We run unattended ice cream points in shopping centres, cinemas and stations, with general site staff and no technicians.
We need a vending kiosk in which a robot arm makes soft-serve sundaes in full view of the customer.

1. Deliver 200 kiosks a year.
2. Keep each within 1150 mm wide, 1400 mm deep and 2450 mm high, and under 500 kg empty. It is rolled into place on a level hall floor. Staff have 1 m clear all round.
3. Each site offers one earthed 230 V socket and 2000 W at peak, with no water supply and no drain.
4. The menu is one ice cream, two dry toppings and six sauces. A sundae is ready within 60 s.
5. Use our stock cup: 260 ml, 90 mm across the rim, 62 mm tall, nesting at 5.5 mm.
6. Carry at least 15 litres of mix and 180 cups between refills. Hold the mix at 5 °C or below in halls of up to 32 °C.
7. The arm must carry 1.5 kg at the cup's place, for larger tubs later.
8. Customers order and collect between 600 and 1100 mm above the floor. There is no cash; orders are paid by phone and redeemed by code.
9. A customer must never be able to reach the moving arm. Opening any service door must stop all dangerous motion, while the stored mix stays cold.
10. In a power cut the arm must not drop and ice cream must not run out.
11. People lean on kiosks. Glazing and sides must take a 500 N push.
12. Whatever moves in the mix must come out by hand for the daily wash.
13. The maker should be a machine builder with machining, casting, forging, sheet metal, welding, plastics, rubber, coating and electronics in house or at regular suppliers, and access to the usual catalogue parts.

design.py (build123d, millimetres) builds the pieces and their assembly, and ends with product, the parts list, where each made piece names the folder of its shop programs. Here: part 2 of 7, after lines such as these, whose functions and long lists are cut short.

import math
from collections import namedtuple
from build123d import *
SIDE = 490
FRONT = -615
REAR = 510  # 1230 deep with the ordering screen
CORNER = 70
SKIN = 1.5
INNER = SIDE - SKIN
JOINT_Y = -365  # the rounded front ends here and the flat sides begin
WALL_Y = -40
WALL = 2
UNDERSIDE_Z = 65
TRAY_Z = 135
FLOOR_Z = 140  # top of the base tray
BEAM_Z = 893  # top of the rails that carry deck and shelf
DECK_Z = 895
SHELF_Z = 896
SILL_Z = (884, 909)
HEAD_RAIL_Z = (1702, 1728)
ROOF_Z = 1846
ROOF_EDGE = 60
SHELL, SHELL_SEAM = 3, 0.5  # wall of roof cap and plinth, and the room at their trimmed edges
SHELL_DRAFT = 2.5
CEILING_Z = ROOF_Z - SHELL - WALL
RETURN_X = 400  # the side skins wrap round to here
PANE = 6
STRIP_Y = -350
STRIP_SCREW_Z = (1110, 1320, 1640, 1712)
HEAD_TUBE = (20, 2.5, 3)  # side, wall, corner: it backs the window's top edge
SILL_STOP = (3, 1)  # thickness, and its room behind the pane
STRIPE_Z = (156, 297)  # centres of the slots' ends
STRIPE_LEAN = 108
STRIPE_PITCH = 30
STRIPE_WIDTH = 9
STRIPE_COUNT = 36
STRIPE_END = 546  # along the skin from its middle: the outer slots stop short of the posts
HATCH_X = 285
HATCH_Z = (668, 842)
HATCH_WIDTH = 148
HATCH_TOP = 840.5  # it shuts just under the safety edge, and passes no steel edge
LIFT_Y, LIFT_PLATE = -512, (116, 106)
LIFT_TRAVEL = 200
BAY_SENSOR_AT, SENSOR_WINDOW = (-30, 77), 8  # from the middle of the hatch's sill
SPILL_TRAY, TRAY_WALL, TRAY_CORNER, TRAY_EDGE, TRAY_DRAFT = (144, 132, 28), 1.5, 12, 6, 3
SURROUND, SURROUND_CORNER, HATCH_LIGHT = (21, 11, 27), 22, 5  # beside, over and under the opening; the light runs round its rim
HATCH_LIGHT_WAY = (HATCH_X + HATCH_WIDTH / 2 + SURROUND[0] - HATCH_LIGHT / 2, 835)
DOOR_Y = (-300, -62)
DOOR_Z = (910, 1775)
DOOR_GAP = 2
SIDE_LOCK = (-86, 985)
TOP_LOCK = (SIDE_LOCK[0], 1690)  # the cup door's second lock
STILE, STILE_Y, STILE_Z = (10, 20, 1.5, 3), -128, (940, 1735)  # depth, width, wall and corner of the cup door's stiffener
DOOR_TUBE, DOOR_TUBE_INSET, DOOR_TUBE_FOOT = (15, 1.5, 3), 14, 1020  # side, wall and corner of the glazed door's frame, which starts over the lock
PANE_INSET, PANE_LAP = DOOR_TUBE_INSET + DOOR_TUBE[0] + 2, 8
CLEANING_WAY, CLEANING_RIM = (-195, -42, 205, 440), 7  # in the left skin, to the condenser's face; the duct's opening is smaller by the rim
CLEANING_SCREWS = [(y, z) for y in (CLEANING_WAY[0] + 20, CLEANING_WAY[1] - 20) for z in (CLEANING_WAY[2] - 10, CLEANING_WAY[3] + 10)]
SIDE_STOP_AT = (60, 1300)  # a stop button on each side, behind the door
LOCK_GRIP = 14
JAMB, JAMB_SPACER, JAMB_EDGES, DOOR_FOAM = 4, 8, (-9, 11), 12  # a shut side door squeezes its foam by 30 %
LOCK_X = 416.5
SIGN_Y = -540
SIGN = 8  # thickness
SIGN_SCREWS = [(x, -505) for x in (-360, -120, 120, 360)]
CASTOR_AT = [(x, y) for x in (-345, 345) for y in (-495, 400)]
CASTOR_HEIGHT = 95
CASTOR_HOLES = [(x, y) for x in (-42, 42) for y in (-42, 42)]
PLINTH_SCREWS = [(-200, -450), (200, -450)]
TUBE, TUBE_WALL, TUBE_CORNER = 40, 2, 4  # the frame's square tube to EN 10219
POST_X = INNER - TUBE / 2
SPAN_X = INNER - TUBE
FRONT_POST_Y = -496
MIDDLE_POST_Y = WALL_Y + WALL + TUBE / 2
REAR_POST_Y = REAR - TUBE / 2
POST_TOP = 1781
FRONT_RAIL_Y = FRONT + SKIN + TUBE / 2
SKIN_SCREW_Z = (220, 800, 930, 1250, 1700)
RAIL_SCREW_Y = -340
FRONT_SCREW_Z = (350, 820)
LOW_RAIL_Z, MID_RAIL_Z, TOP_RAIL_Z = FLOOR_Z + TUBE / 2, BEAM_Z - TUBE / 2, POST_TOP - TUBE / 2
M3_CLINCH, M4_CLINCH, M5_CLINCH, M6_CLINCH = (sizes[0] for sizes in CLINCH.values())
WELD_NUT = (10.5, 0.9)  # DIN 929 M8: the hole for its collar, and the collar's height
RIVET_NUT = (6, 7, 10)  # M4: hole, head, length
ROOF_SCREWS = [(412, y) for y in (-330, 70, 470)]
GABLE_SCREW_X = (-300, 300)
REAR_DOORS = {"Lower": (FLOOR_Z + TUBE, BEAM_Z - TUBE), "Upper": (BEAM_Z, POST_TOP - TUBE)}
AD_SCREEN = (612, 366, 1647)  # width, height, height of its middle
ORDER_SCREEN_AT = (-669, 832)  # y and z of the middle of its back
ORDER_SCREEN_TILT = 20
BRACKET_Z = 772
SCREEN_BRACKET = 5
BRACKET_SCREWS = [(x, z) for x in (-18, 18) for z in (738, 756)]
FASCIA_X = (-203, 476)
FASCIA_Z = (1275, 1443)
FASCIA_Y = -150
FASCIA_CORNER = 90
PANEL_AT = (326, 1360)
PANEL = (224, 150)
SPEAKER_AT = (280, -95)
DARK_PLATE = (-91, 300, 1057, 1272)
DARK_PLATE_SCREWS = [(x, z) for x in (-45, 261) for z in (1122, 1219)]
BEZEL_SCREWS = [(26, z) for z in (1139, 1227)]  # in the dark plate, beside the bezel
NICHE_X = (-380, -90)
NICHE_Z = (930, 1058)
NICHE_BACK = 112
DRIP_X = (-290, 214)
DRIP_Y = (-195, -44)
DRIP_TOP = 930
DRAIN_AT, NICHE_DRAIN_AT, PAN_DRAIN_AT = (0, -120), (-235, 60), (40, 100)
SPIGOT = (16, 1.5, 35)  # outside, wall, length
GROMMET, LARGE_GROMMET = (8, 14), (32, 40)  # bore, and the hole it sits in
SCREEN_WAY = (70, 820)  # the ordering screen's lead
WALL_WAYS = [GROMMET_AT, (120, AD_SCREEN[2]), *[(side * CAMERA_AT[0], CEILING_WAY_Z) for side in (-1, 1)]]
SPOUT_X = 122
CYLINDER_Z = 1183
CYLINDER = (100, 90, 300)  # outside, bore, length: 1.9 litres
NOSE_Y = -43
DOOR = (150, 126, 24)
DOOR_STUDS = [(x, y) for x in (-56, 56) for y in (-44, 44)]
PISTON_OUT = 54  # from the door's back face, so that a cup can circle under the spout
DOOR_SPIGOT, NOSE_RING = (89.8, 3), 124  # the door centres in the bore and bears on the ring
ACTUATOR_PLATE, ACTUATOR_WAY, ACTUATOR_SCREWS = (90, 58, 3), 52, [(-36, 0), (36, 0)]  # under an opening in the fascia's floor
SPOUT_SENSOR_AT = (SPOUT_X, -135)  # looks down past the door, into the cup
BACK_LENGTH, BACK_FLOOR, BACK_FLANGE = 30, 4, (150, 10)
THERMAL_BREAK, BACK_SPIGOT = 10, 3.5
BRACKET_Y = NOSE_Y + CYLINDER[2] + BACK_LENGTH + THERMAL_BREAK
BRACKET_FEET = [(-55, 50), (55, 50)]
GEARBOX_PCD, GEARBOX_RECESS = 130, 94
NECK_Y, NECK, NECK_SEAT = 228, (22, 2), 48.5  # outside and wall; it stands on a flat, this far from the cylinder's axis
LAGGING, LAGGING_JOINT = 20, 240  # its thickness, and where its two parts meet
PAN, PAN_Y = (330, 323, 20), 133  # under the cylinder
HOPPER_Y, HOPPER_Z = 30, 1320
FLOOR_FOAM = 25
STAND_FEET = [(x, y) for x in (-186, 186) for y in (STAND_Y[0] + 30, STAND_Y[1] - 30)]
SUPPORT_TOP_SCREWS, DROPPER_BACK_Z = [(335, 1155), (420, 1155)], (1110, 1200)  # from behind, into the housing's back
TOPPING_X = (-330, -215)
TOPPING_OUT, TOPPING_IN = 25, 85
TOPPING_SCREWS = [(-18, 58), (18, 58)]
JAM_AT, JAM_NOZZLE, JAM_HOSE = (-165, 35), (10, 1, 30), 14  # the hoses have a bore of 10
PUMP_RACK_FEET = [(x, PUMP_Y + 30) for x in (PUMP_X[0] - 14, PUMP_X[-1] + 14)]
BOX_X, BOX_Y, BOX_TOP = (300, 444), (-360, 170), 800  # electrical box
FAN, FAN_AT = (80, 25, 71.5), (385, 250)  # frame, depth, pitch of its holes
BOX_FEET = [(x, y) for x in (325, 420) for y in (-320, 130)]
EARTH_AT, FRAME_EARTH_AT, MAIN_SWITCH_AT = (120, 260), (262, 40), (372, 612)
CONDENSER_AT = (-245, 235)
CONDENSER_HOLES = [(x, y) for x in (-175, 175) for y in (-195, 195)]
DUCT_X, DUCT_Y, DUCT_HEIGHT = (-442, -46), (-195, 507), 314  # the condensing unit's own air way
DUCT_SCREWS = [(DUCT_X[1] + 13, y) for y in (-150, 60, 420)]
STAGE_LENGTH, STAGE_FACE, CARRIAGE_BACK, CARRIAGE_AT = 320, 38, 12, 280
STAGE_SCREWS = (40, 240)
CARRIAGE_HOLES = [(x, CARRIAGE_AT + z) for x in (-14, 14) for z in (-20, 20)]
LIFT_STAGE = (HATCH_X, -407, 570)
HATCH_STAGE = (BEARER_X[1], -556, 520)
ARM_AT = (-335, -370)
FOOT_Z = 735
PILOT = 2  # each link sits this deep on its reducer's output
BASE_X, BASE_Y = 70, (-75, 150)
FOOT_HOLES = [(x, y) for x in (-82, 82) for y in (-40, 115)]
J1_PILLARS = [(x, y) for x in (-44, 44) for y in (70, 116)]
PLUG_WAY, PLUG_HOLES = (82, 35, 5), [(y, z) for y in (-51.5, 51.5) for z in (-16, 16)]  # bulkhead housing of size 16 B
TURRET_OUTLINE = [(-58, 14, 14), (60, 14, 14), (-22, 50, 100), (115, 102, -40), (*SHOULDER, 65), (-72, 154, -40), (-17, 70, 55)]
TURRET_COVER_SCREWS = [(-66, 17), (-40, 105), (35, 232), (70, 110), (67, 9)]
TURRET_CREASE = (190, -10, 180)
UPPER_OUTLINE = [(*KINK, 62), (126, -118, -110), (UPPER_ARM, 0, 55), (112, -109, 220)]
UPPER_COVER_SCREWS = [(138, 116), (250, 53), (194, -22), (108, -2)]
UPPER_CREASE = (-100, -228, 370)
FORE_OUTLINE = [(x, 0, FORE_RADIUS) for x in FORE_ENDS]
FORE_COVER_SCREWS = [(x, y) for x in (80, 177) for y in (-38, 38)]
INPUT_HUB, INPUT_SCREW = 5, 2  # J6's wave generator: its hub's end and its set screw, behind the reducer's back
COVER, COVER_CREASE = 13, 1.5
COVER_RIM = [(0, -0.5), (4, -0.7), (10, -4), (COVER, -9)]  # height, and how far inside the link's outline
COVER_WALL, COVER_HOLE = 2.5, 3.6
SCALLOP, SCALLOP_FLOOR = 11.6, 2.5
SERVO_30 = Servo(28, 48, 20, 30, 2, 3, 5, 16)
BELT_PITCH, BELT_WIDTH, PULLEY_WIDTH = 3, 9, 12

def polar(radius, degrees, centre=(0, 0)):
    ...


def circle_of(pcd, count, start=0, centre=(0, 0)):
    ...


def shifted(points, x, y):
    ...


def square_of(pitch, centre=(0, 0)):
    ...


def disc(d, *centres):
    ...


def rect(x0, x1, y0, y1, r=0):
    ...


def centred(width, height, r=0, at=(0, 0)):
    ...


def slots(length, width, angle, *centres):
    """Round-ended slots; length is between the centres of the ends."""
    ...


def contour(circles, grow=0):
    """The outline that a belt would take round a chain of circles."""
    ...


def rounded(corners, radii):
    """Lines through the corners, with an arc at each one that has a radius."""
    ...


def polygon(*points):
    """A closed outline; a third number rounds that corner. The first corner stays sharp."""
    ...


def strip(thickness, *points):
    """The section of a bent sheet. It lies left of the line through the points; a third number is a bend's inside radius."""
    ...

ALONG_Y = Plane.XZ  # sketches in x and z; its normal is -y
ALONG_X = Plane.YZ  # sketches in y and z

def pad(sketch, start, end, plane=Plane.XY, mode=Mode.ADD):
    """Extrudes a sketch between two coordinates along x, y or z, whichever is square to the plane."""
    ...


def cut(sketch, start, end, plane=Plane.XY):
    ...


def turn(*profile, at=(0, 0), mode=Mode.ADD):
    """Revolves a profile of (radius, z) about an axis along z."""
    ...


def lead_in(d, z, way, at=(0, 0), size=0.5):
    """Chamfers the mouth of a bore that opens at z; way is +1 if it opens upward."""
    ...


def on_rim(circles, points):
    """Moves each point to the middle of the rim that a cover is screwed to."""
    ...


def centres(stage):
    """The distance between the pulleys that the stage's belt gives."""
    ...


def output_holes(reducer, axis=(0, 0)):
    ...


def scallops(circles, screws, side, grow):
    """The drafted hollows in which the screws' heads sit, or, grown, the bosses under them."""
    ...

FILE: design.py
def cover_shape(circles, screws, crease, side):
    """A side cover's outside: a bevelled rim, a crease across its face and a scallop at each screw."""
    with BuildPart() as shape:
        loft([Pos(0, 0, side * z) * contour(circles, grow) for z, grow in COVER_RIM], ruled=True)
        if crease:
            cut(disc(2 * crease[2], crease[:2]), side * (COVER - COVER_CREASE), side * COVER)
        scallops(circles, screws, side, 0)
    return shape.part


def cover_room(circles, screws, crease, side):
    roof = COVER - COVER_WALL
    with BuildPart() as room:
        loft([Pos(0, 0, side * z) * contour(circles, grow) for z, grow in ((0, -3), (3.3, -3.2), (8.4, -6), (roof, -9.6))], ruled=True)
        if crease:
            cut(disc(2 * (crease[2] + COVER_WALL), crease[:2]), side * (roof - COVER_CREASE), side * roof)
        scallops(circles, screws, side, 2)
    return room.part


def cover(circles, screws, crease, side):
    with BuildPart() as part:
        add(cover_shape(circles, screws, crease, side))
        add(cover_room(circles, screws, crease, side), mode=Mode.SUBTRACT)
        cut(disc(COVER_HOLE, *on_rim(circles, screws)), 0, side * SCALLOP_FLOOR)
    return part.part


def make_turret_cable_cover():
    return cover(TURRET_OUTLINE, TURRET_COVER_SCREWS, TURRET_CREASE, 1)


def make_turret_belt_cover():
    return cover(TURRET_OUTLINE, TURRET_COVER_SCREWS, TURRET_CREASE, -1)


def make_upper_arm_cable_cover():
    return cover(UPPER_OUTLINE, UPPER_COVER_SCREWS, UPPER_CREASE, 1)


def make_upper_arm_belt_cover():
    return cover(UPPER_OUTLINE, UPPER_COVER_SCREWS, UPPER_CREASE, -1)


def make_forearm_cover():
    return cover(FORE_OUTLINE, FORE_COVER_SCREWS, None, 1)


# ================================================================ arm: bought units
def flatted(d):
    """A shaft's section, with a flat toward +x."""
    return disc(d) - rect(flat_of(d), d, -d, d)


def flat_of(d):
    return d / 2 - (1 if d > 10 else 0.5)


def shaft_of(reducer):
    return reducer.bore + 4 if reducer.bore else reducer.in_d


def make_reducer_housing(r):
    top = r.out - PILOT - 1
    with BuildPart() as housing:
        turn((shaft_of(r) / 2 + 0.1, -r.depth), (r.body / 2 - 0.8, -r.depth), (r.body / 2, 0.8 - r.depth), (r.body / 2, 0), (r.od / 2, 0), (r.od / 2, r.flange),
             (r.body / 2, r.flange), (r.body / 2, top), (r.out_d / 2 + 0.1, top), (r.out_d / 2 + 0.1, 2), (shaft_of(r) / 2 + 0.1, 2))
        cut(disc(3.5, *circle_of(r.pcd, r.screws)), 0, r.flange)
    return housing.part


def make_reducer_output(r):
    bore = shaft_of(r) / 2 + 0.1 if r.bore else 0
    with BuildPart() as output:
        turn((bore, 2.2), (r.out_d / 2, 2.2), (r.out_d / 2, r.out - 0.5), (r.out_d / 2 - 0.5, r.out), (bore, r.out))
        cut(disc(r.out_m, *output_holes(r)), r.out - 2 * r.out_m - 0.5, r.out)
    return output.part


def make_reducer_input(r):
    with BuildPart() as shaft:
        if r.bore:
            turn((r.bore / 2, -r.reach), (r.in_d / 2, -r.reach), (r.in_d / 2, -r.depth - 0.3), (shaft_of(r) / 2, -r.depth - 0.3), (shaft_of(r) / 2, r.out - 1), (r.bore / 2, r.out - 1))
            cut(disc(3, *circle_of(r.in_pcd, 3)), -r.reach, 5 - r.reach)
        elif r.reach > r.depth:
            pad(disc(r.in_d), -r.depth - 1, 2)
            pad(flatted(r.in_d), -r.reach, -r.depth - 1)
        else:  # the motor's shaft slides into the wave generator, h6 in H7, and a set screw in the hub bears on its flat
            mouth = -r.depth - INPUT_HUB
            pad(disc(r.in_d), mouth, 2)
            cut(disc(SERVO_30.shaft), mouth, -r.depth)
            cut(flatted(SERVO_30.shaft), -r.depth, 0)
            lead_in(SERVO_30.shaft, mouth, -1)
            cut(disc(3, (0, -r.depth - INPUT_SCREW)), 0, r.in_d, ALONG_X)
    return shaft.part


def make_servo_case(s):
    half, nick = s.frame / 2, 0.16 * s.frame
    octagon = [(half, nick - half), (half, half - nick), (half - nick, half), (nick - half, half), (-half, half - nick), (-half, nick - half), (nick - half, -half), (half - nick, -half)]
    with BuildPart() as case:
        pad(centred(s.frame, s.frame, 0.08 * s.frame), -8, 0)
        pad(polygon(*octagon), 14 - s.length, -8)
        pad(disc(s.frame - 2), -s.length, 14 - s.length)  # encoder cap
        pad(disc(s.pilot), 0, 2.5)
        cut(disc(s.shaft + 0.2), 8 - s.length, 2.5)
        cut(disc(s.frame / 2 + 1), 21.5 - s.length, -11.5)
        cut(disc(s.m, *circle_of(s.pcd, s.screws, 45)), -8, 0)
    return case.part


def make_servo_shaft(s):
    with BuildPart() as shaft:
        pad(disc(s.shaft), 8.1 - s.length, 4)
        pad(disc(s.frame / 2), 22 - s.length, -12)  # magnets
        pad(flatted(s.shaft), 4, s.shaft_length)
    return shaft.part


def tip_radius(teeth):
    return teeth * BELT_PITCH / (2 * math.pi) - 0.38


def make_pulley(teeth, bore, pcd=0, flanged=False):
    """Screwed to a hollow shaft's end, or held on a flat by a set screw. Only the motor's has flanges, so that the belt slides onto the other."""
    half, r = PULLEY_WIDTH / 2, tip_radius(teeth)
    with BuildPart() as pulley:
        pad(disc(2 * r) - disc(1.9, *circle_of(2 * r - 0.6, teeth, 180 / teeth)), -half, half)
        for side in (-1, 1) * flanged:
            pad(disc(2 * r + 4), side * (half - 1), side * half)
        cut(disc(bore), -half, half)
        if pcd:
            cut(disc(3.4, *circle_of(pcd, 3)), -half, half)
        else:
            cut(disc(3), 0, r + 1, ALONG_X)
    return pulley.part


def make_driven_pulley(stage):
    return make_pulley(stage.driven, stage.reducer.bore or stage.reducer.in_d, stage.reducer.in_pcd)


def make_driving_pulley(stage):
    return make_pulley(stage.driving, stage.servo.shaft, flanged=True)


def make_belt(stage):
    """Drawn without its teeth"""
    loop = [(0, 0, tip_radius(stage.driven)), (centres(stage), 0, tip_radius(stage.driving))]
    with BuildPart() as belt:
        pad(contour(loop, 1.2), -BELT_WIDTH / 2, BELT_WIDTH / 2)
        cut(contour(loop), -BELT_WIDTH / 2, BELT_WIDTH / 2)
    return belt.part


def make_bearing_ring(bearing, outer):
    bore, outside, width = bearing
    middle = (bore + outside) / 2
    return make_tube(outside, (outside - middle - 0.1) / 2, width) if outer else make_tube(middle - 0.1, (middle - 0.1 - bore) / 2, width)


def make_hole_plug(d, wall):
    """Its legs snap behind the wall."""
    r = d / 2
    with BuildPart() as plug:
        turn((0, 1.5), (r + 1, 1.5), (r + 2, 0), (r - 0.05, 0), (r - 0.05, -wall), (r + 0.5, -wall), (r - 0.5, -wall - 1.5), (r - 1.2, -wall - 1.5), (r - 1.2, 0), (0, 0))
        for angle in range(0, 180, 30):
            cut(slots(d + 4, 3, angle, (0, 0)), -wall - 1.5, 0)
    return plug.part


def make_harness_connector():
    """Bulkhead housing and hood of size 16 B."""
    with BuildPart() as connector:
        pad(centred(113, 43, 4), 0, 4)
        pad(centred(93, 43, 5), 4, 90)
        pad(disc(36), 90, 102)
        cut(disc(4.5, *PLUG_HOLES), 0, 4)
    return connector.part


# ================================================================ frame
def make_tube(d, wall, length):
    with BuildPart() as tube:
        pad(disc(d), 0, length)
        cut(disc(d - 2 * wall), 0, length)
    return tube.part


def frame_tube(length, nuts=(), through=()):
    """With seats for rivet nuts in its +x wall, and screw holes in its -y wall, which the key reaches through the other."""
    with BuildPart() as tube:
        pad(centred(TUBE, TUBE, TUBE_CORNER), 0, length)
        cut(centred(TUBE - 2 * TUBE_WALL, TUBE - 2 * TUBE_WALL, TUBE_CORNER - TUBE_WALL), 0, length)
        for z in nuts:
            cut(disc(RIVET_NUT[0], (0, z)), 0, TUBE, ALONG_X)
            add(Solid.make_cone(RIVET_NUT[1] / 2, 0, RIVET_NUT[1] / 2, Plane((TUBE / 2, 0, z), z_dir=(-1, 0, 0))), mode=Mode.SUBTRACT)
        if through:
            cut(disc(5.5, *[(0, z) for z in through]), -TUBE, 0, ALONG_Y)
            cut(disc(12, *[(0, z) for z in through]), 0, TUBE, ALONG_Y)
    return tube.part


def make_tall_post():
    return frame_tube(POST_TOP - FLOOR_Z, nuts=[z - FLOOR_Z for z in SKIN_SCREW_Z])


def make_front_post():
    return frame_tube(BEAM_Z - FLOOR_Z, nuts=[z - FLOOR_Z for z in FRONT_SCREW_Z])


def make_lift_post():
    return frame_tube(BEAM_Z - FLOOR_Z, through=[LIFT_STAGE[2] + z - FLOOR_Z for z in STAGE_SCREWS])


def make_hatch_post():
    return frame_tube(BEAM_Z - TUBE - FLOOR_Z, through=[HATCH_STAGE[2] + z - FLOOR_Z for z in STAGE_SCREWS])


def make_cross_rail():
    return frame_tube(2 * SPAN_X)


def make_front_side_rail():
    return frame_tube(MIDDLE_POST_Y - FRONT_POST_Y - TUBE, nuts=[RAIL_SCREW_Y - FRONT_POST_Y - TUBE / 2])


def make_rear_side_rail():
    return frame_tube(REAR_POST_Y - MIDDLE_POST_Y - TUBE)


def make_front_rail():
    return frame_tube(2 * (SIDE - CORNER))


def make_deck_bearer():
    return frame_tube(MIDDLE_POST_Y - FRONT_RAIL_Y - TUBE)


def make_arm_leg():
    return frame_tube(FOOT_Z - 10 - FLOOR_Z)


def make_arm_plate():
    with BuildPart() as plate:
        pad(rect(-112, 112, -100, 170, 8), 0, 10)
        cut(disc(9, *FOOT_HOLES) + disc(20, *J1_PILLARS), 0, 10)
    return plate.part


def plan(inset, rear):
    """The cabinet's outline from above, as far back as rear."""
    return polygon((inset - SIDE, rear), (inset - SIDE, FRONT + inset, CORNER - inset), (SIDE - inset, FRONT + inset, CORNER - inset), (SIDE - inset, rear))


MAINS_AT = (262, 120)  # where the mains lead comes up through the tray


def make_base_tray():
    with BuildPart() as tray:
        pad(plan(SKIN, REAR), 0, FLOOR_Z - TRAY_Z)
        cut(disc(M6_CLINCH, *PLINTH_SCREWS), 0, 5)
        cut(disc(WELD_NUT[0], *shifted(CONDENSER_HOLES, *CONDENSER_AT)), 0, 5)
        cut(disc(6.6, *BOX_FEET) + disc(5.5, FRAME_EARTH_AT), 0, 5)
        cut(disc(20, MAINS_AT), 0, 5)
        cut(disc(M5_CLINCH, *DUCT_SCREWS), 0, 5)
        cut(slots(168, 12, 90, *[(DUCT_X[0] + 18 * k, -95) for k in range(1, 22)]), 0, 5)  # the condenser draws its air through here: 0.045 m2
        cut(slots(72, 8, 0, *[(FAN_AT[0], BOX_Y[0] - y) for y in (10, 24, 38)]), 0, 5)  # and the box's fan through here
        cut(slots(120, 16, 90, *[(x, 120) for x in range(20, 221, 40)]), 0, 5)  # airs the jam cooler
    return tray.part


def make_castor_stool():
    with BuildPart() as stool:
        pad(strip(5, (-70, TRAY_Z - CASTOR_HEIGHT), (-70, 0, 5), (70, 0, 5), (70, TRAY_Z - CASTOR_HEIGHT)), -55, 55, ALONG_X)
        cut(disc(WELD_NUT[0], *CASTOR_HOLES), 0, 5)
    return stool.part


SHELF_WAY, SHELF_WAYS = (120, 60, 15), [Pos(-250, 330), Pos(380, 290) * Rot(0, 0, 90)]  # for hoses, cables and pipes; neither lies over the electrical box


def make_shelf():
    with BuildPart() as shelf:
        pad(rect(-SPAN_X + 1, SPAN_X - 1, WALL_Y + WALL, REAR - 20), 0, 3)
        for side in (-1, 1):
            pad(rect(side * (SPAN_X - 1), side * (POST_X + 5), MIDDLE_POST_Y + 25, REAR_POST_Y - 25), 0, 3)
        for at in SHELF_WAYS:
            cut(at * centred(*SHELF_WAY), 0, 3)
        cut(disc(SPIGOT[0] + 6, NICHE_DRAIN_AT, PAN_DRAIN_AT), 0, 3)
        cut(disc(M5_CLINCH, *shifted(STAND_FEET, SPOUT_X, 0), *PUMP_RACK_FEET), 0, 3)
        cut(disc(M6_CLINCH, *shifted(BRACKET_FEET, SPOUT_X, BRACKET_Y)), 0, 3)
    return shelf.part


# ================================================================ serving chamber
def make_deck():
    with BuildPart() as deck:
        pad(plan(SKIN, WALL_Y + WALL), 0, WALL)
        cut(rect(ARM_AT[0] - 95, ARM_AT[0] + 95, ARM_AT[1] + BASE_Y[0] - 6, ARM_AT[1] + BASE_Y[1] + 6, 10), 0, WALL)
        cut(centred(*(size + 6 for size in LIFT_PLATE), 6, (HATCH_X, LIFT_Y)), 0, WALL)
        cut(disc(SPIGOT[0] + 0.2, DRAIN_AT), 0, WALL)
    return deck.part


def make_drain_spigot():
    return make_tube(*SPIGOT)


def gable(bottom, half_width):
    """A 2 mm cross wall whose top follows the roof and is folded back to carry it."""
    radius, top = ROOF_EDGE - SKIN, CEILING_Z - 2 * WALL
    with BuildSketch() as face:
        add(polygon((-half_width, bottom), (half_width, bottom), (half_width, ROOF_Z - SHELL, radius), (-half_width, ROOF_Z - SHELL, radius)))
        add(rect(-SIDE, SIDE, bottom, top), mode=Mode.INTERSECT)
    pad(face.sketch, 0, WALL, ALONG_Y)
    pad(strip(WALL, (26, CEILING_Z), (0, CEILING_Z, WALL), (0, top - WALL)), -RETURN_X, RETURN_X, ALONG_X)
    cut(disc(M4_CLINCH, *[(x, 16) for x in GABLE_SCREW_X]), CEILING_Z - WALL, CEILING_Z)


def make_rear_wall():
    with BuildPart() as wall:
        gable(DECK_Z, INNER)
        cut(rect(*NICHE_X, *NICHE_Z, 4), 0, WALL, ALONG_Y)
        cut(disc(NOSE_RING + 2, (SPOUT_X, CYLINDER_Z)), 0, WALL, ALONG_Y)
        cut(disc(10, *shifted(DOOR_STUDS, SPOUT_X, CYLINDER_Z)), 0, WALL, ALONG_Y)
        cut(disc(6.6, *DARK_PLATE_SCREWS) + disc(4.5, *BEZEL_SCREWS), 0, WALL, ALONG_Y)
        cut(disc(GROMMET[1], *SUPPORT_TOP_SCREWS), 0, WALL, ALONG_Y)  # for the driver
        cut(rect(40, 400, 1277, 1436, 10), 0, WALL, ALONG_Y)  # reaches the draw actuator and the control panel
        cut(disc(4.5, *square_of(100, (0, AD_SCREEN[2]))), 0, WALL, ALONG_Y)  # VESA 100
        cut(disc(GROMMET[1], *WALL_WAYS), 0, WALL, ALONG_Y)
        cut(slots(12, 5, 0, (243, 1456)), 0, WALL, ALONG_Y)
    return wall.part


def make_rear_gable():
    with BuildPart() as wall:
        gable(POST_TOP, INNER)
    return wall.part


def make_fascia_front():
    with BuildPart() as front:
        pad(polygon((FASCIA_X[0], FASCIA_Z[0]), (FASCIA_X[1], FASCIA_Z[0]), (FASCIA_X[1], FASCIA_Z[1], 3), (FASCIA_X[0], FASCIA_Z[1], FASCIA_CORNER)), 0, SKIN, ALONG_Y)
        cut(centred(PANEL[0] - 24, PANEL[1] - 24, 8, PANEL_AT), 0, SKIN, ALONG_Y)
    return front.part


def make_fascia_band():
    with BuildPart() as band:
        pad(strip(SKIN, (FASCIA_X[1], FASCIA_Z[0]), (FASCIA_X[1], FASCIA_Z[1], SKIN), (FASCIA_X[0], FASCIA_Z[1], FASCIA_CORNER - SKIN), (FASCIA_X[0], FASCIA_Z[0])), FASCIA_Y + SKIN - WALL_Y, 0, ALONG_Y)
    return band.part


PISTON_AT = (SPOUT_X, NOSE_Y - PISTON_OUT)


def make_fascia_floor():
    with BuildPart() as floor:
        pad(rect(*FASCIA_X, FASCIA_Y, WALL_Y), 0, 3)
        cut(centred(ACTUATOR_WAY, ACTUATOR_WAY, 4, PISTON_AT), 0, 3)
        cut(disc(M4_CLINCH, *shifted(ACTUATOR_SCREWS, *PISTON_AT)) + disc(SENSOR_WINDOW, SPOUT_SENSOR_AT), 0, 3)
        cut(disc(5, SPEAKER_AT, *circle_of(20, 6, 0, SPEAKER_AT)), 0, 3)  # for the loudspeaker
    return floor.part


def make_dark_plate():
    with BuildPart() as plate:
        pad(rect(*DARK_PLATE, 8), 0, WALL, ALONG_Y)
        cut(disc(NOSE_RING + 2, (SPOUT_X, CYLINDER_Z)), 0, WALL, ALONG_Y)
        cut(disc(10, *shifted(DOOR_STUDS, SPOUT_X, CYLINDER_Z)), 0, WALL, ALONG_Y)
        cut(disc(6.6, *DARK_PLATE_SCREWS) + disc(4.5, *BEZEL_SCREWS), 0, WALL, ALONG_Y)
    return plate.part


def make_door_bezel():
    with BuildPart() as bezel:
        pad(rect(-89, 89, -78, 84, 32), 0, 8)
        cut(rect(-DOOR[0] / 2 - 1, DOOR[0] / 2 + 1, -DOOR[1] / 2 - 1, DOOR[1] / 2 + 8, 22), 0, 8)
    return bezel.part


def make_niche_wall():
    with BuildPart() as wall:
        pad(strip(SKIN, (NICHE_X[1] + SKIN, WALL_Y + WALL), (NICHE_X[1] + SKIN, NICHE_BACK, 20), (NICHE_X[0] - SKIN, NICHE_BACK, 20), (NICHE_X[0] - SKIN, WALL_Y + WALL)), 0, NICHE_Z[1] - SHELF_Z)
    return wall.part


def make_niche_floor():
    """Catches drips and rinse water"""
    with BuildPart() as floor:
        pad(polygon((NICHE_X[0], WALL_Y + WALL), (NICHE_X[1], WALL_Y + WALL), (NICHE_X[1], NICHE_BACK - SKIN, 20), (NICHE_X[0], NICHE_BACK - SKIN, 20)), 0, SKIN)
        cut(disc(SPIGOT[0] + 0.2, NICHE_DRAIN_AT), 0, SKIN)
    return floor.part


JAM_NOZZLES = [JAM_AT] + circle_of(32, 6, 30, JAM_AT)

def make_niche_roof():
    """Carries the topping blocks and the jam nozzles"""
    with BuildPart() as roof:
        pad(rect(NICHE_X[0] - 6, NICHE_X[1] + 6, WALL_Y + WALL, NICHE_BACK + 12), 0, 3)
        for x in TOPPING_X:
            cut(disc(24, (x, TOPPING_OUT)) + disc(4.5, *shifted(TOPPING_SCREWS, x, 0)), 0, 3)
        cut(disc(JAM_NOZZLE[0] + 0.1, *JAM_NOZZLES), 0, 3)
    return roof.part


def make_jam_nozzle():
    return make_tube(*JAM_NOZZLE)


def make_drip_tray():
    """A rim welded to the deck and the wall, round the drain."""
    with BuildPart() as rim:
        pad(strip(SKIN, (DRIP_X[0], WALL_Y), (DRIP_X[0], DRIP_Y[0], 22), (DRIP_X[1], DRIP_Y[0], 22), (DRIP_X[1], WALL_Y)), 0, DRIP_TOP - DECK_Z)
    return rim.part


def make_drip_grille():
    with BuildPart() as grille:
        pad(polygon((DRIP_X[0], DRIP_Y[1]), (DRIP_X[0], DRIP_Y[0], 23.5), (DRIP_X[1], DRIP_Y[0], 23.5), (DRIP_X[1], DRIP_Y[1])), 0, WALL)
        cut(slots(42, 8, 90, *[(DRIP_X[0] + 28 + 16 * k, y) for k in range(29) for y in (-152, -88)]), 0, WALL)
    return grille.part


# ================================================================ skins, window and doors
def wrap(thickness, inset, rear=JOINT_Y):
    """The section of a sheet that runs round the front."""
    radius = CORNER - inset - thickness
    return strip(thickness, (inset - SIDE, rear), (inset - SIDE, FRONT + inset, radius), (SIDE - inset, FRONT + inset, radius), (SIDE - inset, rear))


def corner_stripe(middle):
    """The cutter for a slot that runs round a front corner."""
    r, flat, bend = STRIPE_WIDTH / 2, SIDE - CORNER, CORNER * math.pi / 2
    top = middle - STRIPE_LEAN / 2
    first, last = max(top, -STRIPE_END), min(top + STRIPE_LEAN, STRIPE_END)
    fall = (STRIPE_Z[1] - STRIPE_Z[0]) / STRIPE_LEAN
    ends = [r * math.cos(math.radians(a)) for a in (15, 45, 75, 108, 142)]
    sections = []
    for s in sorted([first - e for e in ends] + [last + e for e in ends] + [first + (last - first) * k / 9 for k in range(1, 9)]):
        heights = []
        for side in (-1, 1):
            along = min(max(s - side * r * fall / math.hypot(1, fall), first), last)
            heights.append(STRIPE_Z[1] - TRAY_Z - fall * (along - top) + side * math.sqrt(r**2 - (s - along) ** 2))
        past = max(abs(s) - flat, 0)
        turned = math.copysign(math.degrees(min(past, bend) / CORNER), s)
        outer, inner = (polar(CORNER + out, turned - 90, (min(max(s, -flat), flat), FRONT + CORNER + max(past - bend, 0))) for out in (2, -4))
        sections.append(Wire.make_polygon([(*outer, heights[0]), (*inner, heights[0]), (*inner, heights[1]), (*outer, heights[1])]))
    return Solid.make_loft(sections, ruled=True)


def make_lower_front():
    stripes = [STRIPE_PITCH * (k - (STRIPE_COUNT - 1) / 2) for k in range(STRIPE_COUNT)]
    flat = [s for s in stripes if abs(s) + STRIPE_LEAN / 2 + STRIPE_WIDTH < SIDE - CORNER]
    rise = STRIPE_Z[1] - STRIPE_Z[0]
    with BuildPart() as front:
        pad(wrap(SKIN, 0), 0, SILL_Z[0] - TRAY_Z)
        cut(slots(math.hypot(STRIPE_LEAN, rise), STRIPE_WIDTH, -math.degrees(math.atan2(rise, STRIPE_LEAN)), *[(s, sum(STRIPE_Z) / 2 - TRAY_Z) for s in flat]), FRONT, FRONT + SKIN, ALONG_Y)
        add([corner_stripe(s) for s in stripes if s not in flat], mode=Mode.SUBTRACT)
        cut(rect(HATCH_X - HATCH_WIDTH / 2, HATCH_X + HATCH_WIDTH / 2, HATCH_Z[0] - TRAY_Z, HATCH_Z[1] - TRAY_Z, 4), FRONT, FRONT + SKIN, ALONG_Y)
        cut(disc(5.5, *shifted(BRACKET_SCREWS, 0, -TRAY_Z)) + disc(GROMMET[1], *shifted([SCREEN_WAY], 0, -TRAY_Z)), FRONT, FRONT + SKIN, ALONG_Y)
        cut(disc(5, *[(FRONT_POST_Y, z - TRAY_Z) for z in FRONT_SCREW_Z]), -SIDE, SIDE, ALONG_X)
        cut(disc(4, *shifted([HATCH_LIGHT_WAY], 0, -TRAY_Z)), FRONT, FRONT + SKIN, ALONG_Y)
    return front.part


def make_stripe_diffuser():
    """Blue acrylic behind the slots."""
    with BuildPart() as diffuser:
        pad(wrap(3, SKIN, FRONT_POST_Y - 24), STRIPE_Z[0] - 12 - TRAY_Z, STRIPE_Z[1] + 12 - TRAY_Z)
    return diffuser.part


def make_sill_rail():
    with BuildPart() as rail:
        pad(wrap(SKIN, 0), 0, SILL_Z[1] - SILL_Z[0])
    return rail.part


def make_head_rail():
    with BuildPart() as rail:
        pad(wrap(SKIN, 0), 0, HEAD_RAIL_Z[1] - HEAD_RAIL_Z[0])
    return rail.part


def make_window():
    with BuildPart() as window:
        pad(wrap(PANE, SKIN, STRIP_Y + 15), 0, HEAD_RAIL_Z[1] - DECK_Z - 1)
        cut(disc(7, *[(STRIP_Y, z - DECK_Z) for z in STRIP_SCREW_Z]), -SIDE, SIDE, ALONG_X)
    return window.part


def make_window_strip():
    """Clamps the window's edge to the side skin."""
    with BuildPart() as bar:
        pad(rect(-12.5, 12.5, SILL_Z[1] - DECK_Z + 1, HEAD_RAIL_Z[1] - DECK_Z - 1), -2.5, 2.5, ALONG_X)
        cut(disc(4, *[(0, z - DECK_Z) for z in STRIP_SCREW_Z]), -3, 3, ALONG_X)
    return bar.part


def head_tube_path():
    """Its corners on the centre line, and its bends' radius."""
    inset = SKIN + PANE + HEAD_TUBE[0] / 2
    x, front, rear = SIDE - inset, FRONT + inset, STRIP_Y - 12.5
    return [Vector(-x, rear), Vector(-x, front), Vector(x, front), Vector(x, rear)], CORNER - inset


def make_head_tube():
    """The dark bar behind the top rail: welded to both window strips, it takes a push on the pane."""
    side, wall, corner = HEAD_TUBE
    corners, radius = head_tube_path()
    with BuildPart() as tube:
        with BuildSketch(Plane(corners[0], x_dir=(1, 0, 0), z_dir=(0, -1, 0))):
            RectangleRounded(side, side, corner)
            RectangleRounded(side - 2 * wall, side - 2 * wall, corner - wall, mode=Mode.SUBTRACT)
        sweep(path=Wire(rounded(corners, [radius] * 2)))
    return tube.part


def make_sill_stop():
    """Welded on the deck, just clear of the pane's foot, which it stops when the pane is pushed"""
    thick, room = SILL_STOP
    y = FRONT + SKIN + PANE + room
    with BuildPart() as stop:
        pad(rect(CORNER - SIDE, SIDE - CORNER, 0, SILL_Z[1] - DECK_Z), y, y + thick, ALONG_Y)
    return stop.part


def nose(height, edge, inset, rear):
    """The solid round which roof cap and plinth are formed: it rises from z = 0 and runs back past rear."""
    with BuildPart() as form:
        extrude(rect(inset - SIDE, SIDE - inset, FRONT + inset, rear + 150, CORNER - inset), amount=height - inset, taper=SHELL_DRAFT)
        fillet(form.faces().sort_by(Axis.Z)[-1].edges(), edge - inset)
    return form.part


def nose_shell(height, edge):
    add(nose(height, edge, 0, JOINT_Y))
    add(nose(height, edge, SHELL, JOINT_Y), mode=Mode.SUBTRACT)
    split(bisect_by=Plane.XZ.offset(SHELL_SEAM - JOINT_Y), keep=Keep.TOP)
    split(bisect_by=Plane.XY.offset(SHELL_SEAM), keep=Keep.TOP)


def make_roof_cap():
    with BuildPart() as cap:
        nose_shell(ROOF_Z - HEAD_RAIL_Z[1], ROOF_EDGE)
        cut(disc(6, *SIGN_SCREWS), 0, ROOF_Z - HEAD_RAIL_Z[1])
    return cap.part


PLINTH_EDGE = 66


def make_plinth():
    """Drawn upside down, as it is formed; a piece of its own under the lower front"""
    with BuildPart() as plinth:
        nose_shell(TRAY_Z - UNDERSIDE_Z, PLINTH_EDGE)
        cut(disc(100, CASTOR_AT[0], CASTOR_AT[2]), 60, TRAY_Z - UNDERSIDE_Z)
        cut(disc(7, *PLINTH_SCREWS), 60, TRAY_Z - UNDERSIDE_Z)
    return plinth.part


def make_plinth_spacer():
    return make_tube(12, 2.5, TRAY_Z - UNDERSIDE_Z - SHELL)


SKIN_TOP = ROOF_Z - SHELL + SKIN
SKIN_SCREWS = [(y, z) for y in (MIDDLE_POST_Y, REAR_POST_Y) for z in SKIN_SCREW_Z] + [(RAIL_SCREW_Y, z) for z in (LOW_RAIL_Z, MID_RAIL_Z)]


def side_skin(side, *line):
    """A side of the cabinet, or a part of one, rolled to a line of x and z."""
    with BuildPart() as skin:
        pad(strip(SKIN, *[(side * x, *rest) for x, *rest in line][::side]), JOINT_Y, REAR, ALONG_Y)
        cut(rect(*DOOR_Y, *DOOR_Z, 6), side * INNER, side * SIDE, ALONG_X)
        cut(disc(5, *SKIN_SCREWS, *[(STRIP_Y, z) for z in STRIP_SCREW_Z]), side * INNER, side * SIDE, ALONG_X)
        cut(disc(22.4, SIDE_STOP_AT), side * INNER, side * SIDE, ALONG_X)
        cut(slots(130, 8, 0, *[(y, z) for y in (150, 330) for z in range(260, 481, 20)]), side * INNER, side * SIDE, ALONG_X)  # vents
        cut(disc(5, *[(side * x, y) for x, y in ROOF_SCREWS]), SKIN_TOP - SKIN, SKIN_TOP)
    return skin.part


SKIN_FOOT = [(RETURN_X, UNDERSIDE_Z), (SIDE, UNDERSIDE_Z, CORNER - SKIN)]
SKIN_HEAD = [(SIDE, SKIN_TOP, ROOF_EDGE - SKIN), (RETURN_X, SKIN_TOP)]


def make_left_skin():
    with BuildPart() as skin:
        add(side_skin(-1, *SKIN_FOOT, *SKIN_HEAD))
        cut(rect(*CLEANING_WAY, 8) + disc(M4_CLINCH, *CLEANING_SCREWS), -SIDE, -INNER, ALONG_X)
    return skin.part


def cleaning_way(inset, radius, more=0):
    near, far, low, high = CLEANING_WAY
    return rect(near + inset, far - inset, low + inset - more, high - inset + more, radius)


def make_cleaning_cover():
    """Comes off once a month, for a brush to reach the condenser's fins"""
    with BuildPart() as cover:
        pad(cleaning_way(-8, 6, 10) - disc(5, *CLEANING_SCREWS), 0, SKIN, ALONG_X)
    return cover.part


def make_cleaning_pad():
    """Two of them, stuck behind the cover, shut the duct's opening. Drawn free, so that the inner one reaches into the duct's wall"""
    with BuildPart() as foam:
        pad(cleaning_way(1, 7), 0, FLOOR_FOAM, ALONG_X)
    return foam.part


def make_right_skin():
    return side_skin(1, (SIDE, SILL_Z[0] + 1), *SKIN_HEAD)


def make_service_panel():
    """Comes off for the electrical box"""
    return side_skin(1, *SKIN_FOOT, (SIDE, SILL_Z[0]))


GABLE_SCREWS = [(x, y) for y in (WALL_Y + 16, REAR - TUBE_CORNER - 16) for x in GABLE_SCREW_X]


def make_roof_sheet():
    with BuildPart() as roof:
        pad(rect(-425, 425, SIGN_Y, REAR, 3), 0, WALL)
        cut(disc(5, *GABLE_SCREWS), 0, WALL)
        cut(disc(M4_CLINCH, *SIGN_SCREWS, *ROOF_SCREWS, *[(-x, y) for x, y in ROOF_SCREWS]), 0, WALL)
    return roof.part


def door_outline(inset, radius):
    return rect(DOOR_Y[0] + inset, DOOR_Y[1] - inset, DOOR_Z[0] + inset, DOOR_Z[1] - inset, radius)


def lock_hole(at):
    """19 across, with two flats 16 apart."""
    return disc(19.2, at) & centred(30, 16.2, 0, at)


def glazing(inset, radius):
    """Inside the glazed door's tube frame."""
    return rect(DOOR_Y[0] + inset, DOOR_Y[1] - inset, DOOR_TUBE_FOOT - DOOR_TUBE_INSET + inset, DOOR_Z[1] - inset, radius)


def make_side_door_frame():
    with BuildPart() as frame:
        pad(door_outline(DOOR_GAP, 4), 0, SKIN, ALONG_X)
        cut(glazing(PANE_INSET + PANE_LAP, 8), 0, SKIN, ALONG_X)
        cut(lock_hole(SIDE_LOCK), 0, SKIN, ALONG_X)
    return frame.part


def door_tube(length):
    """Four of them, welded into a ring, keep the glazed door from twisting."""
    side, wall, corner = DOOR_TUBE
    with BuildPart() as tube:
        pad(centred(side, side, corner) - centred(side - 2 * wall, side - 2 * wall, corner - wall), 0, length)
    return tube.part


def make_side_door_stile():
    return door_tube(DOOR_Z[1] - DOOR_TUBE_INSET - DOOR_TUBE_FOOT)


def make_side_door_rail():
    return door_tube(DOOR_Y[1] - DOOR_Y[0] - 2 * (DOOR_TUBE_INSET + DOOR_TUBE[0]))


def make_cup_door():
    """On the right: the cup tubes come out here"""
    with BuildPart() as door:
        pad(door_outline(DOOR_GAP, 4) - lock_hole(SIDE_LOCK) - lock_hole(TOP_LOCK), 0, SKIN, ALONG_X)
    return door.part


def make_door_stile():
    """Keeps the cup door's edge straight between its two locks"""
    depth, width, wall, corner = STILE
    with BuildPart() as stile:
        pad(centred(depth, width, corner) - centred(depth - 2 * wall, width - 2 * wall, corner - wall), 0, STILE_Z[1] - STILE_Z[0])
    return stile.part


def make_side_door_pane():
    with BuildPart() as pane:
        pad(glazing(PANE_INSET, 6), 0, 5, ALONG_X)
    return pane.part


def door_ring(outside, inside, thick):
    """Lies round a side door's opening, between two insets from its edge."""
    with BuildPart() as ring:
        pad(door_outline(outside, 6 - min(outside, 0)), 0, thick, ALONG_X)
        cut(door_outline(inside, 6), 0, thick, ALONG_X)
    return ring.part


def make_jamb_spacer():
    return door_ring(JAMB_EDGES[0], 0, JAMB_SPACER)


def make_door_jamb():
    """Backs the foam, and the lock's cam turns behind it"""
    return door_ring(*JAMB_EDGES, JAMB)


def make_side_door_seal():
    """Drawn free, so that it reaches into the door, and into the jamb that it is stuck to"""
    return door_ring(0, JAMB_EDGES[1] - 1, DOOR_FOAM)


def rear_door(bottom, top):
    """A shallow pan with vent slots; z = 0 is its outer face"""
    x, y, deep = SPAN_X - DOOR_GAP, (top - bottom) / 2 - DOOR_GAP, LOCK_GRIP - WALL
    with BuildPart() as door:
        pad(strip(SKIN, (x, -deep), (x, 0, SKIN), (-x, 0, SKIN), (-x, -deep)), 4 - y, y - 4, ALONG_Y)
        pad(strip(SKIN, (y, -deep), (y, 0, SKIN), (-y, 0, SKIN), (-y, -deep)), 4 - x, x - 4, ALONG_X)
        cut(slots(150, 8, 0, *[(u, 30 - y + 14 * k) for u in (-335, -150, 150, 335) for k in range(17)]), -SKIN, 0)
        cut(lock_hole((-LOCK_X, 0)), -SKIN, 0)
    return door.part


def make_lower_rear_door():
    return rear_door(*REAR_DOORS["Lower"])


def make_upper_rear_door():
    return rear_door(*REAR_DOORS["Upper"])


def make_door_catch():
    """The rear doors shut against it, and the lock's cam turns behind it"""
    with BuildPart() as catch:
        pad(rect(-20, 0, -60, 60), 0, WALL, ALONG_Y)
    return catch.part


def sign_outline(*runs):
    """Smooth runs that meet in cusps, closed along the bottom."""
    edges = [Edge.make_spline([Vector(*p) for p in run]) if len(run) > 2 else Edge.make_line(*run) for run in runs]
    return Face(Wire(edges + [Edge.make_line(runs[-1][-1], runs[0][0])]))


def make_sign_sundae():
    with BuildPart() as sundae:
        pad(sign_outline([(-223, 0), (-196, 120)], [(-196, 120), (-182, 158), (-197, 196), (-233, 226)], [(-233, 226), (-254, 252), (-284, 272)],
                         [(-284, 272), (-300, 312), (-302, 354)], [(-302, 354), (-328, 340), (-356, 304), (-387, 269), (-397, 240)],
                         [(-397, 240), (-412, 236), (-418, 222)], [(-418, 222), (-452, 194), (-464, 163), (-458, 136), (-441, 112)], [(-441, 112), (-415, 0)]), 0, SIGN, ALONG_Y)
    return sundae.part


def make_sign_splash():
    with BuildPart() as splash:
        pad(sign_outline([(415, 0), (415, 126)], [(415, 126), (446, 148), (459, 179), (443, 201), (423, 190), (410, 156), (389, 146)],
                         [(389, 146), (389, 169), (378, 181), (364, 172), (359, 143)], [(359, 143), (305, 136), (228, 153), (151, 196), (82, 219)],
                         [(82, 219), (113, 229), (128, 247), (122, 262), (109, 256), (95, 240), (54, 238), (18, 226), (-28, 224), (-92, 212)],
                         [(-92, 212), (-85, 238), (-97, 249), (-113, 243), (-118, 219), (-143, 199), (-190, 186), (-400, 150)], [(-400, 150), (-400, 0)]), 0, SIGN, ALONG_Y)
    return splash.part


def make_sign_angle():
    with BuildPart() as angle:
        pad(strip(WALL, (0, 70), (0, 0, WALL), (45, 0)), -390, 390, ALONG_X)
        cut(disc(5, *shifted(SIGN_SCREWS, 0, -SIGN_Y - SIGN)), 0, WALL)
    return angle.part


# ================================================================ hatch, lift and ordering screen
def surround_outline(inset):
    half, top, foot = HATCH_WIDTH / 2 + SURROUND[0] - inset, HATCH_Z[1] + SURROUND[1], HATCH_Z[0] - SURROUND[2] + inset
    return polygon((half, top), (-half, top), (-half, foot, SURROUND_CORNER - inset), (half, foot, SURROUND_CORNER - inset))


def make_hatch_surround():
    with BuildPart() as surround:
        pad(surround_outline(HATCH_LIGHT + 0.2), -5, 0, ALONG_Y)
        cut(rect(-HATCH_WIDTH / 2, HATCH_WIDTH / 2, *HATCH_Z, 4), -5, 0, ALONG_Y)
    return surround.part


def make_hatch_light():
    """A flexible strip, laid round the surround's sides and foot."""
    with BuildPart() as light:
        pad(surround_outline(0) - surround_outline(HATCH_LIGHT), -5, 0, ALONG_Y)
    return light.part


def make_hatch():
    """Slides down behind the front and the light curtain; its tab is screwed to a carriage."""
    left, right = HATCH_X - HATCH_STAGE[0] - HATCH_WIDTH / 2 - 8, HATCH_X - HATCH_STAGE[0] + HATCH_WIDTH / 2 + 8
    low, high = HATCH_Z[0] - 8 - HATCH_STAGE[2], HATCH_TOP - HATCH_STAGE[2]
    with BuildPart() as hatch:
        pad(polygon((left, low), (right, low), (right, high), (-24, high, 5), (-24, CARRIAGE_AT - 32, 5), (left, CARRIAGE_AT - 32, 10)), -5, 0, ALONG_Y)
        cut(disc(5, *CARRIAGE_HOLES), -5, 0, ALONG_Y)
    return hatch.part


BAY_Y, BAY_LENGTH, BAY_HALF, BAY_SUMP = -523.5, 135, HATCH_WIDTH / 2 + 3, 34  # the sump holds 0.6 litres below the lip and the slit
PLATFORM, BLADE_X, BLADE_HEIGHT = 3, 25, 18


def make_bay_half():
    """Two of them, welded along the floor, hang under the deck behind the hatch"""
    half, top, notch = BAY_HALF, BEAM_Z - HATCH_Z[0], BAY_Y - FRONT_RAIL_Y - TUBE / 2 - 1
    with BuildPart() as bay:
        pad(strip(SKIN, (0, -BAY_SUMP), (half, -BAY_SUMP, 3), (half, top - SKIN, 3), (half + 20, top - SKIN)), -BAY_LENGTH / 2, BAY_LENGTH / 2, ALONG_Y)
        for side in (-1, 1):
            cut(rect(side * notch, side * BAY_LENGTH, top - TUBE - 1, top), 0, half + 20, ALONG_X)
    return bay.part


def make_bay_back():
    """Closes the bay, but for a slit in which the lift's blade runs"""
    top = BEAM_Z - HATCH_Z[0] - 5
    with BuildPart() as back:
        pad(rect(-BAY_HALF, BAY_HALF, -BAY_SUMP, top, 4), 0, SKIN, ALONG_Y)
        cut(rect(BLADE_X - PLATFORM - 1.5, BLADE_X + 1.5, DECK_Z - LIFT_TRAVEL - HATCH_Z[0] - PLATFORM - BLADE_HEIGHT - 1.5, top), 0, SKIN, ALONG_Y)
        cut(disc(SENSOR_WINDOW, BAY_SENSOR_AT), 0, SKIN, ALONG_Y)
    return back.part


def make_bay_lip():
    """The sump's front wall"""
    with BuildPart() as lip:
        pad(rect(-BAY_HALF, BAY_HALF, -BAY_SUMP, -2, 4), -SKIN, 0, ALONG_Y)
    return lip.part


def tray_form(inset):
    width, length, height = SPILL_TRAY
    with BuildPart() as form:
        extrude(centred(width - 2 * inset, length - 2 * inset, TRAY_CORNER - inset), amount=height - inset, taper=TRAY_DRAFT)
        fillet(form.faces().sort_by(Axis.Z)[-1].edges(), TRAY_EDGE - inset)
    return form.part


def make_spill_tray():
    """Holds 0.45 litres; with the lift raised it comes out through the hatch. Drawn upside down, as it is formed"""
    with BuildPart() as tray:
        add(tray_form(0))
        add(tray_form(TRAY_WALL), mode=Mode.SUBTRACT)
    return tray.part


def make_hatch_sill():
    """Fills the gap between the front and the hatch"""
    with BuildPart() as sill:
        pad(rect(0.5 - HATCH_WIDTH / 2, HATCH_WIDTH / 2 - 0.5, 0, 13.5), -8, 0)
    return sill.part


def make_lift_arm():
    """Screwed to the carriage; its blade reaches into the bay"""
    top = DECK_Z - LIFT_STAGE[2] - PLATFORM
    with BuildPart() as arm:
        pad(strip(PLATFORM, (BLADE_X, -110), (BLADE_X, 0, PLATFORM), (-22, 0)), top - BLADE_HEIGHT, top)
        pad(rect(-22, BLADE_X - 2 * PLATFORM, CARRIAGE_AT - 28, top - BLADE_HEIGHT), -PLATFORM, 0, ALONG_Y)
        cut(disc(4.5, *CARRIAGE_HOLES), -PLATFORM, 0, ALONG_Y)
    return arm.part


def make_lift_platform():
    """A cage, open to the arm and to the hatch. Raised, its floor lies flush in the deck; lowered, its roof does, and shuts the cell"""
    x, y = LIFT_PLATE[0] / 2, LIFT_PLATE[1] / 2
    with BuildPart() as platform:
        pad(strip(PLATFORM, (-x, -PLATFORM), (x, -PLATFORM, PLATFORM), (x, LIFT_TRAVEL, PLATFORM), (-x, LIFT_TRAVEL)), -y, y, ALONG_Y)
        fillet(platform.edges().filter_by(Axis.Z).group_by(Axis.X)[0], 5)
    return platform.part


ORDER_SCREEN_FRAME = Pos(0, *ORDER_SCREEN_AT) * Rot(90 - ORDER_SCREEN_TILT, 0, 0)


def make_screen_bracket():
    """VESA 75"""
    up, thick = 90 - ORDER_SCREEN_TILT, SCREEN_BRACKET
    knee = polar((BRACKET_Z - ORDER_SCREEN_AT[1]) / math.sin(math.radians(up)), up, ORDER_SCREEN_AT)
    with BuildPart() as bracket:
        pad(strip(thick, ORDER_SCREEN_AT, (*knee, thick), (FRONT - thick, BRACKET_Z, thick), (FRONT - thick, BRACKET_Z - 44)), -30, 30, ALONG_X)
        pad(centred(92, 92, 6), -thick, 0, Plane(ORDER_SCREEN_FRAME))
        cut(disc(4.5, *square_of(75)), -thick, 0, Plane(ORDER_SCREEN_FRAME))
        cut(disc(5, *BRACKET_SCREWS), FRONT - thick, FRONT, ALONG_Y)
    return bracket.part


def make_backing_plate():
    """Spreads the screen's load over the inside of the lower front"""
    with BuildPart() as plate:
        pad(rect(-100, 100, BRACKET_Z - 72, BRACKET_Z + 28, 8), 0, SCREEN_BRACKET, ALONG_Y)
        cut(disc(5.5, *BRACKET_SCREWS), 0, SCREEN_BRACKET, ALONG_Y)
    return plate.part


# ================================================================ freezer
# Round pieces stand on the cylinder's axis, with z running back from its nose.
def make_cylinder():
    """Stainless tube, honed and faced after welding: the door's O-ring seals on its nose. The feed hole is drilled through the welded neck"""
    neck = NECK_Y - NOSE_Y
    with BuildPart() as cylinder:
        pad(disc(CYLINDER[0]), 0, CYLINDER[2])
        cut(disc(CYLINDER[1]), 0, CYLINDER[2])
        cut(rect(-20, 20, -CYLINDER[0], -NECK_SEAT), neck - NECK[0] / 2 - 3, neck + NECK[0] / 2 + 3)
        cut(disc(NECK[0] - 2 * NECK[1], (0, neck)), -CYLINDER[0], 0, ALONG_Y)
    return cylinder.part


def make_face_plate():
    with BuildPart() as plate:
        pad(rect(-182, 154, -78, 68, 10), 0, 8, ALONG_Y)
        cut(disc(CYLINDER[0] + 0.4), 0, 8, ALONG_Y)
        cut(disc(8, *DOOR_STUDS), 0, 8, ALONG_Y)
        cut(disc(6, *shifted(DARK_PLATE_SCREWS, -SPOUT_X, -CYLINDER_Z)) + disc(4, *shifted(BEZEL_SCREWS, -SPOUT_X, -CYLINDER_Z)), 0, 8, ALONG_Y)
    return plate.part


def make_nose_ring():
    """Faced flush with the cylinder's nose after welding, it carries the door"""
    return make_tube(NOSE_RING, (NOSE_RING - CYLINDER[0]) / 2 - 0.1, WALL_Y + WALL - NOSE_Y)


def make_cylinder_back():
    """Butt welded to the cylinder, and ground with it, root and all. The seal runs on its floor"""
    outside, bore, flange, spigot = CYLINDER[0] / 2, CYLINDER[1] / 2, BACK_FLANGE[0] / 2, GEARBOX_RECESS / 2 - 0.02
    shoulder, end = BACK_LENGTH - BACK_FLANGE[1], BACK_LENGTH + BACK_SPIGOT
    with BuildPart() as back:
        turn((bore, 0), (outside, 0), (outside, shoulder), (flange, shoulder), (flange, BACK_LENGTH), (spigot, BACK_LENGTH), (spigot, end - 0.5), (spigot - 0.5, end),
             (16, end), (16, 8), (11, 8), (11, BACK_FLOOR), (bore - 2, BACK_FLOOR), (bore, BACK_FLOOR - 2))
        cut(disc(9, *circle_of(GEARBOX_PCD, 4, 45)), shoulder, BACK_LENGTH)
        cut(disc(8, (0, 13)), 0, outside, ALONG_Y)
    return back.part


def make_thermal_break():
    """Keeps the cold back off the bracket, and centres the gearbox on the cylinder's spigot"""
    flange, recess, deep, end = BACK_FLANGE[0] / 2, GEARBOX_RECESS / 2, BACK_SPIGOT + 0.5, THERMAL_BREAK + 11
    spigot = recess - 0.02
    with BuildPart() as ring:
        turn((recess + 0.5, 0), (flange, 0), (flange, THERMAL_BREAK), (spigot, THERMAL_BREAK), (spigot, end - 0.5), (spigot - 0.5, end), (16, end), (16, deep), (recess, deep), (recess, 0.5))
        cut(disc(9, *circle_of(GEARBOX_PCD, 4, 45)), 0, THERMAL_BREAK)
    return ring.part


def make_shaft_seal():
    """A V-ring that comes out on the shaft at each wash; its lip is drawn a little into the cylinder's floor, on which it presses"""
    r = SHAFT / 2
    with BuildPart() as seal:
        turn((r - 0.3, 0), (r + 4, 0), (r + 4, 3), (r + 6, SEAL_LENGTH), (r + 2.5, SEAL_LENGTH), (r - 0.3, 3.5))
    return seal.part


def make_cylinder_lagging():
    """From the face plate to the coil's end"""
    with BuildPart() as lagging:
        turn((OVER_COIL, 13), (OVER_COIL + LAGGING, 13), (OVER_COIL + LAGGING, LAGGING_JOINT), (OVER_COIL, LAGGING_JOINT))
    return lagging.part


def make_back_lagging():
    """On from there to the gearbox's bracket and up the feed neck, open under the weep hole"""
    tube, flange, neck, end = CYLINDER[0] / 2, BACK_FLANGE[0] / 2, NECK_Y - NOSE_Y, BRACKET_Y - NOSE_Y
    heads, start = end - THERMAL_BREAK - BACK_FLANGE[1] - 12, LAGGING_JOINT
    with BuildPart() as lagging:
        pad(disc(60, (0, neck)), CYLINDER_Z + FLOOR_FOAM - HOPPER_Z, -OVER_COIL, ALONG_Y)
        turn((OVER_COIL, start), (OVER_COIL + LAGGING, start), (OVER_COIL + LAGGING, heads - 10), (flange + LAGGING, heads - 10), (flange + LAGGING, end), (flange, end),
             (flange, heads), (tube, heads), (tube, start + 5), (OVER_COIL, start + 5))
        cut(disc(NECK[0], (0, neck)), -150, 0, ALONG_Y)
        cut(disc(8, (0, CYLINDER[2] + 13)), 0, 150, ALONG_Y)
    return lagging.part


def make_drip_pan():
    """Catches what sweats or leaks from the freezer; its corners are welded shut"""
    x, y, rim = PAN[0] / 2, PAN[1] / 2, PAN[2]
    with BuildPart() as pan:
        pad(strip(SKIN, (-x, rim), (-x, 0, SKIN), (x, 0, SKIN), (x, rim)), 4 - y, y - 4, ALONG_Y)
        pad(strip(SKIN, (-y, rim), (-y, 0, SKIN), (y, 0, SKIN), (y, rim)), 4 - x, x - 4, ALONG_X)
        cut(disc(SPIGOT[0] + 0.2, (PAN_DRAIN_AT[0] - SPOUT_X, PAN_DRAIN_AT[1] - PAN_Y)), 0, SKIN)
    return pan.part


def helical_rod(d, radius, pitch, height, wall=0, open_coil=False):
    """A rod or tube wound about z; an open coil's ends are cut along its axis."""
    path = Edge.make_helix(pitch, height, radius)
    with BuildPart() as rod:
        with BuildSketch(Plane(path @ 0, z_dir=(0, 1, 0) if open_coil else path % 0)):
            Circle(d / 2)
            if wall:
                Circle(d / 2 - wall, mode=Mode.SUBTRACT)
        sweep(path=path, is_frenet=True)
    return rod.part


EVAPORATOR = (10, CYLINDER[0] / 2 + 5.05, 18, 198, 1)  # tube, coil radius, pitch, length, wall
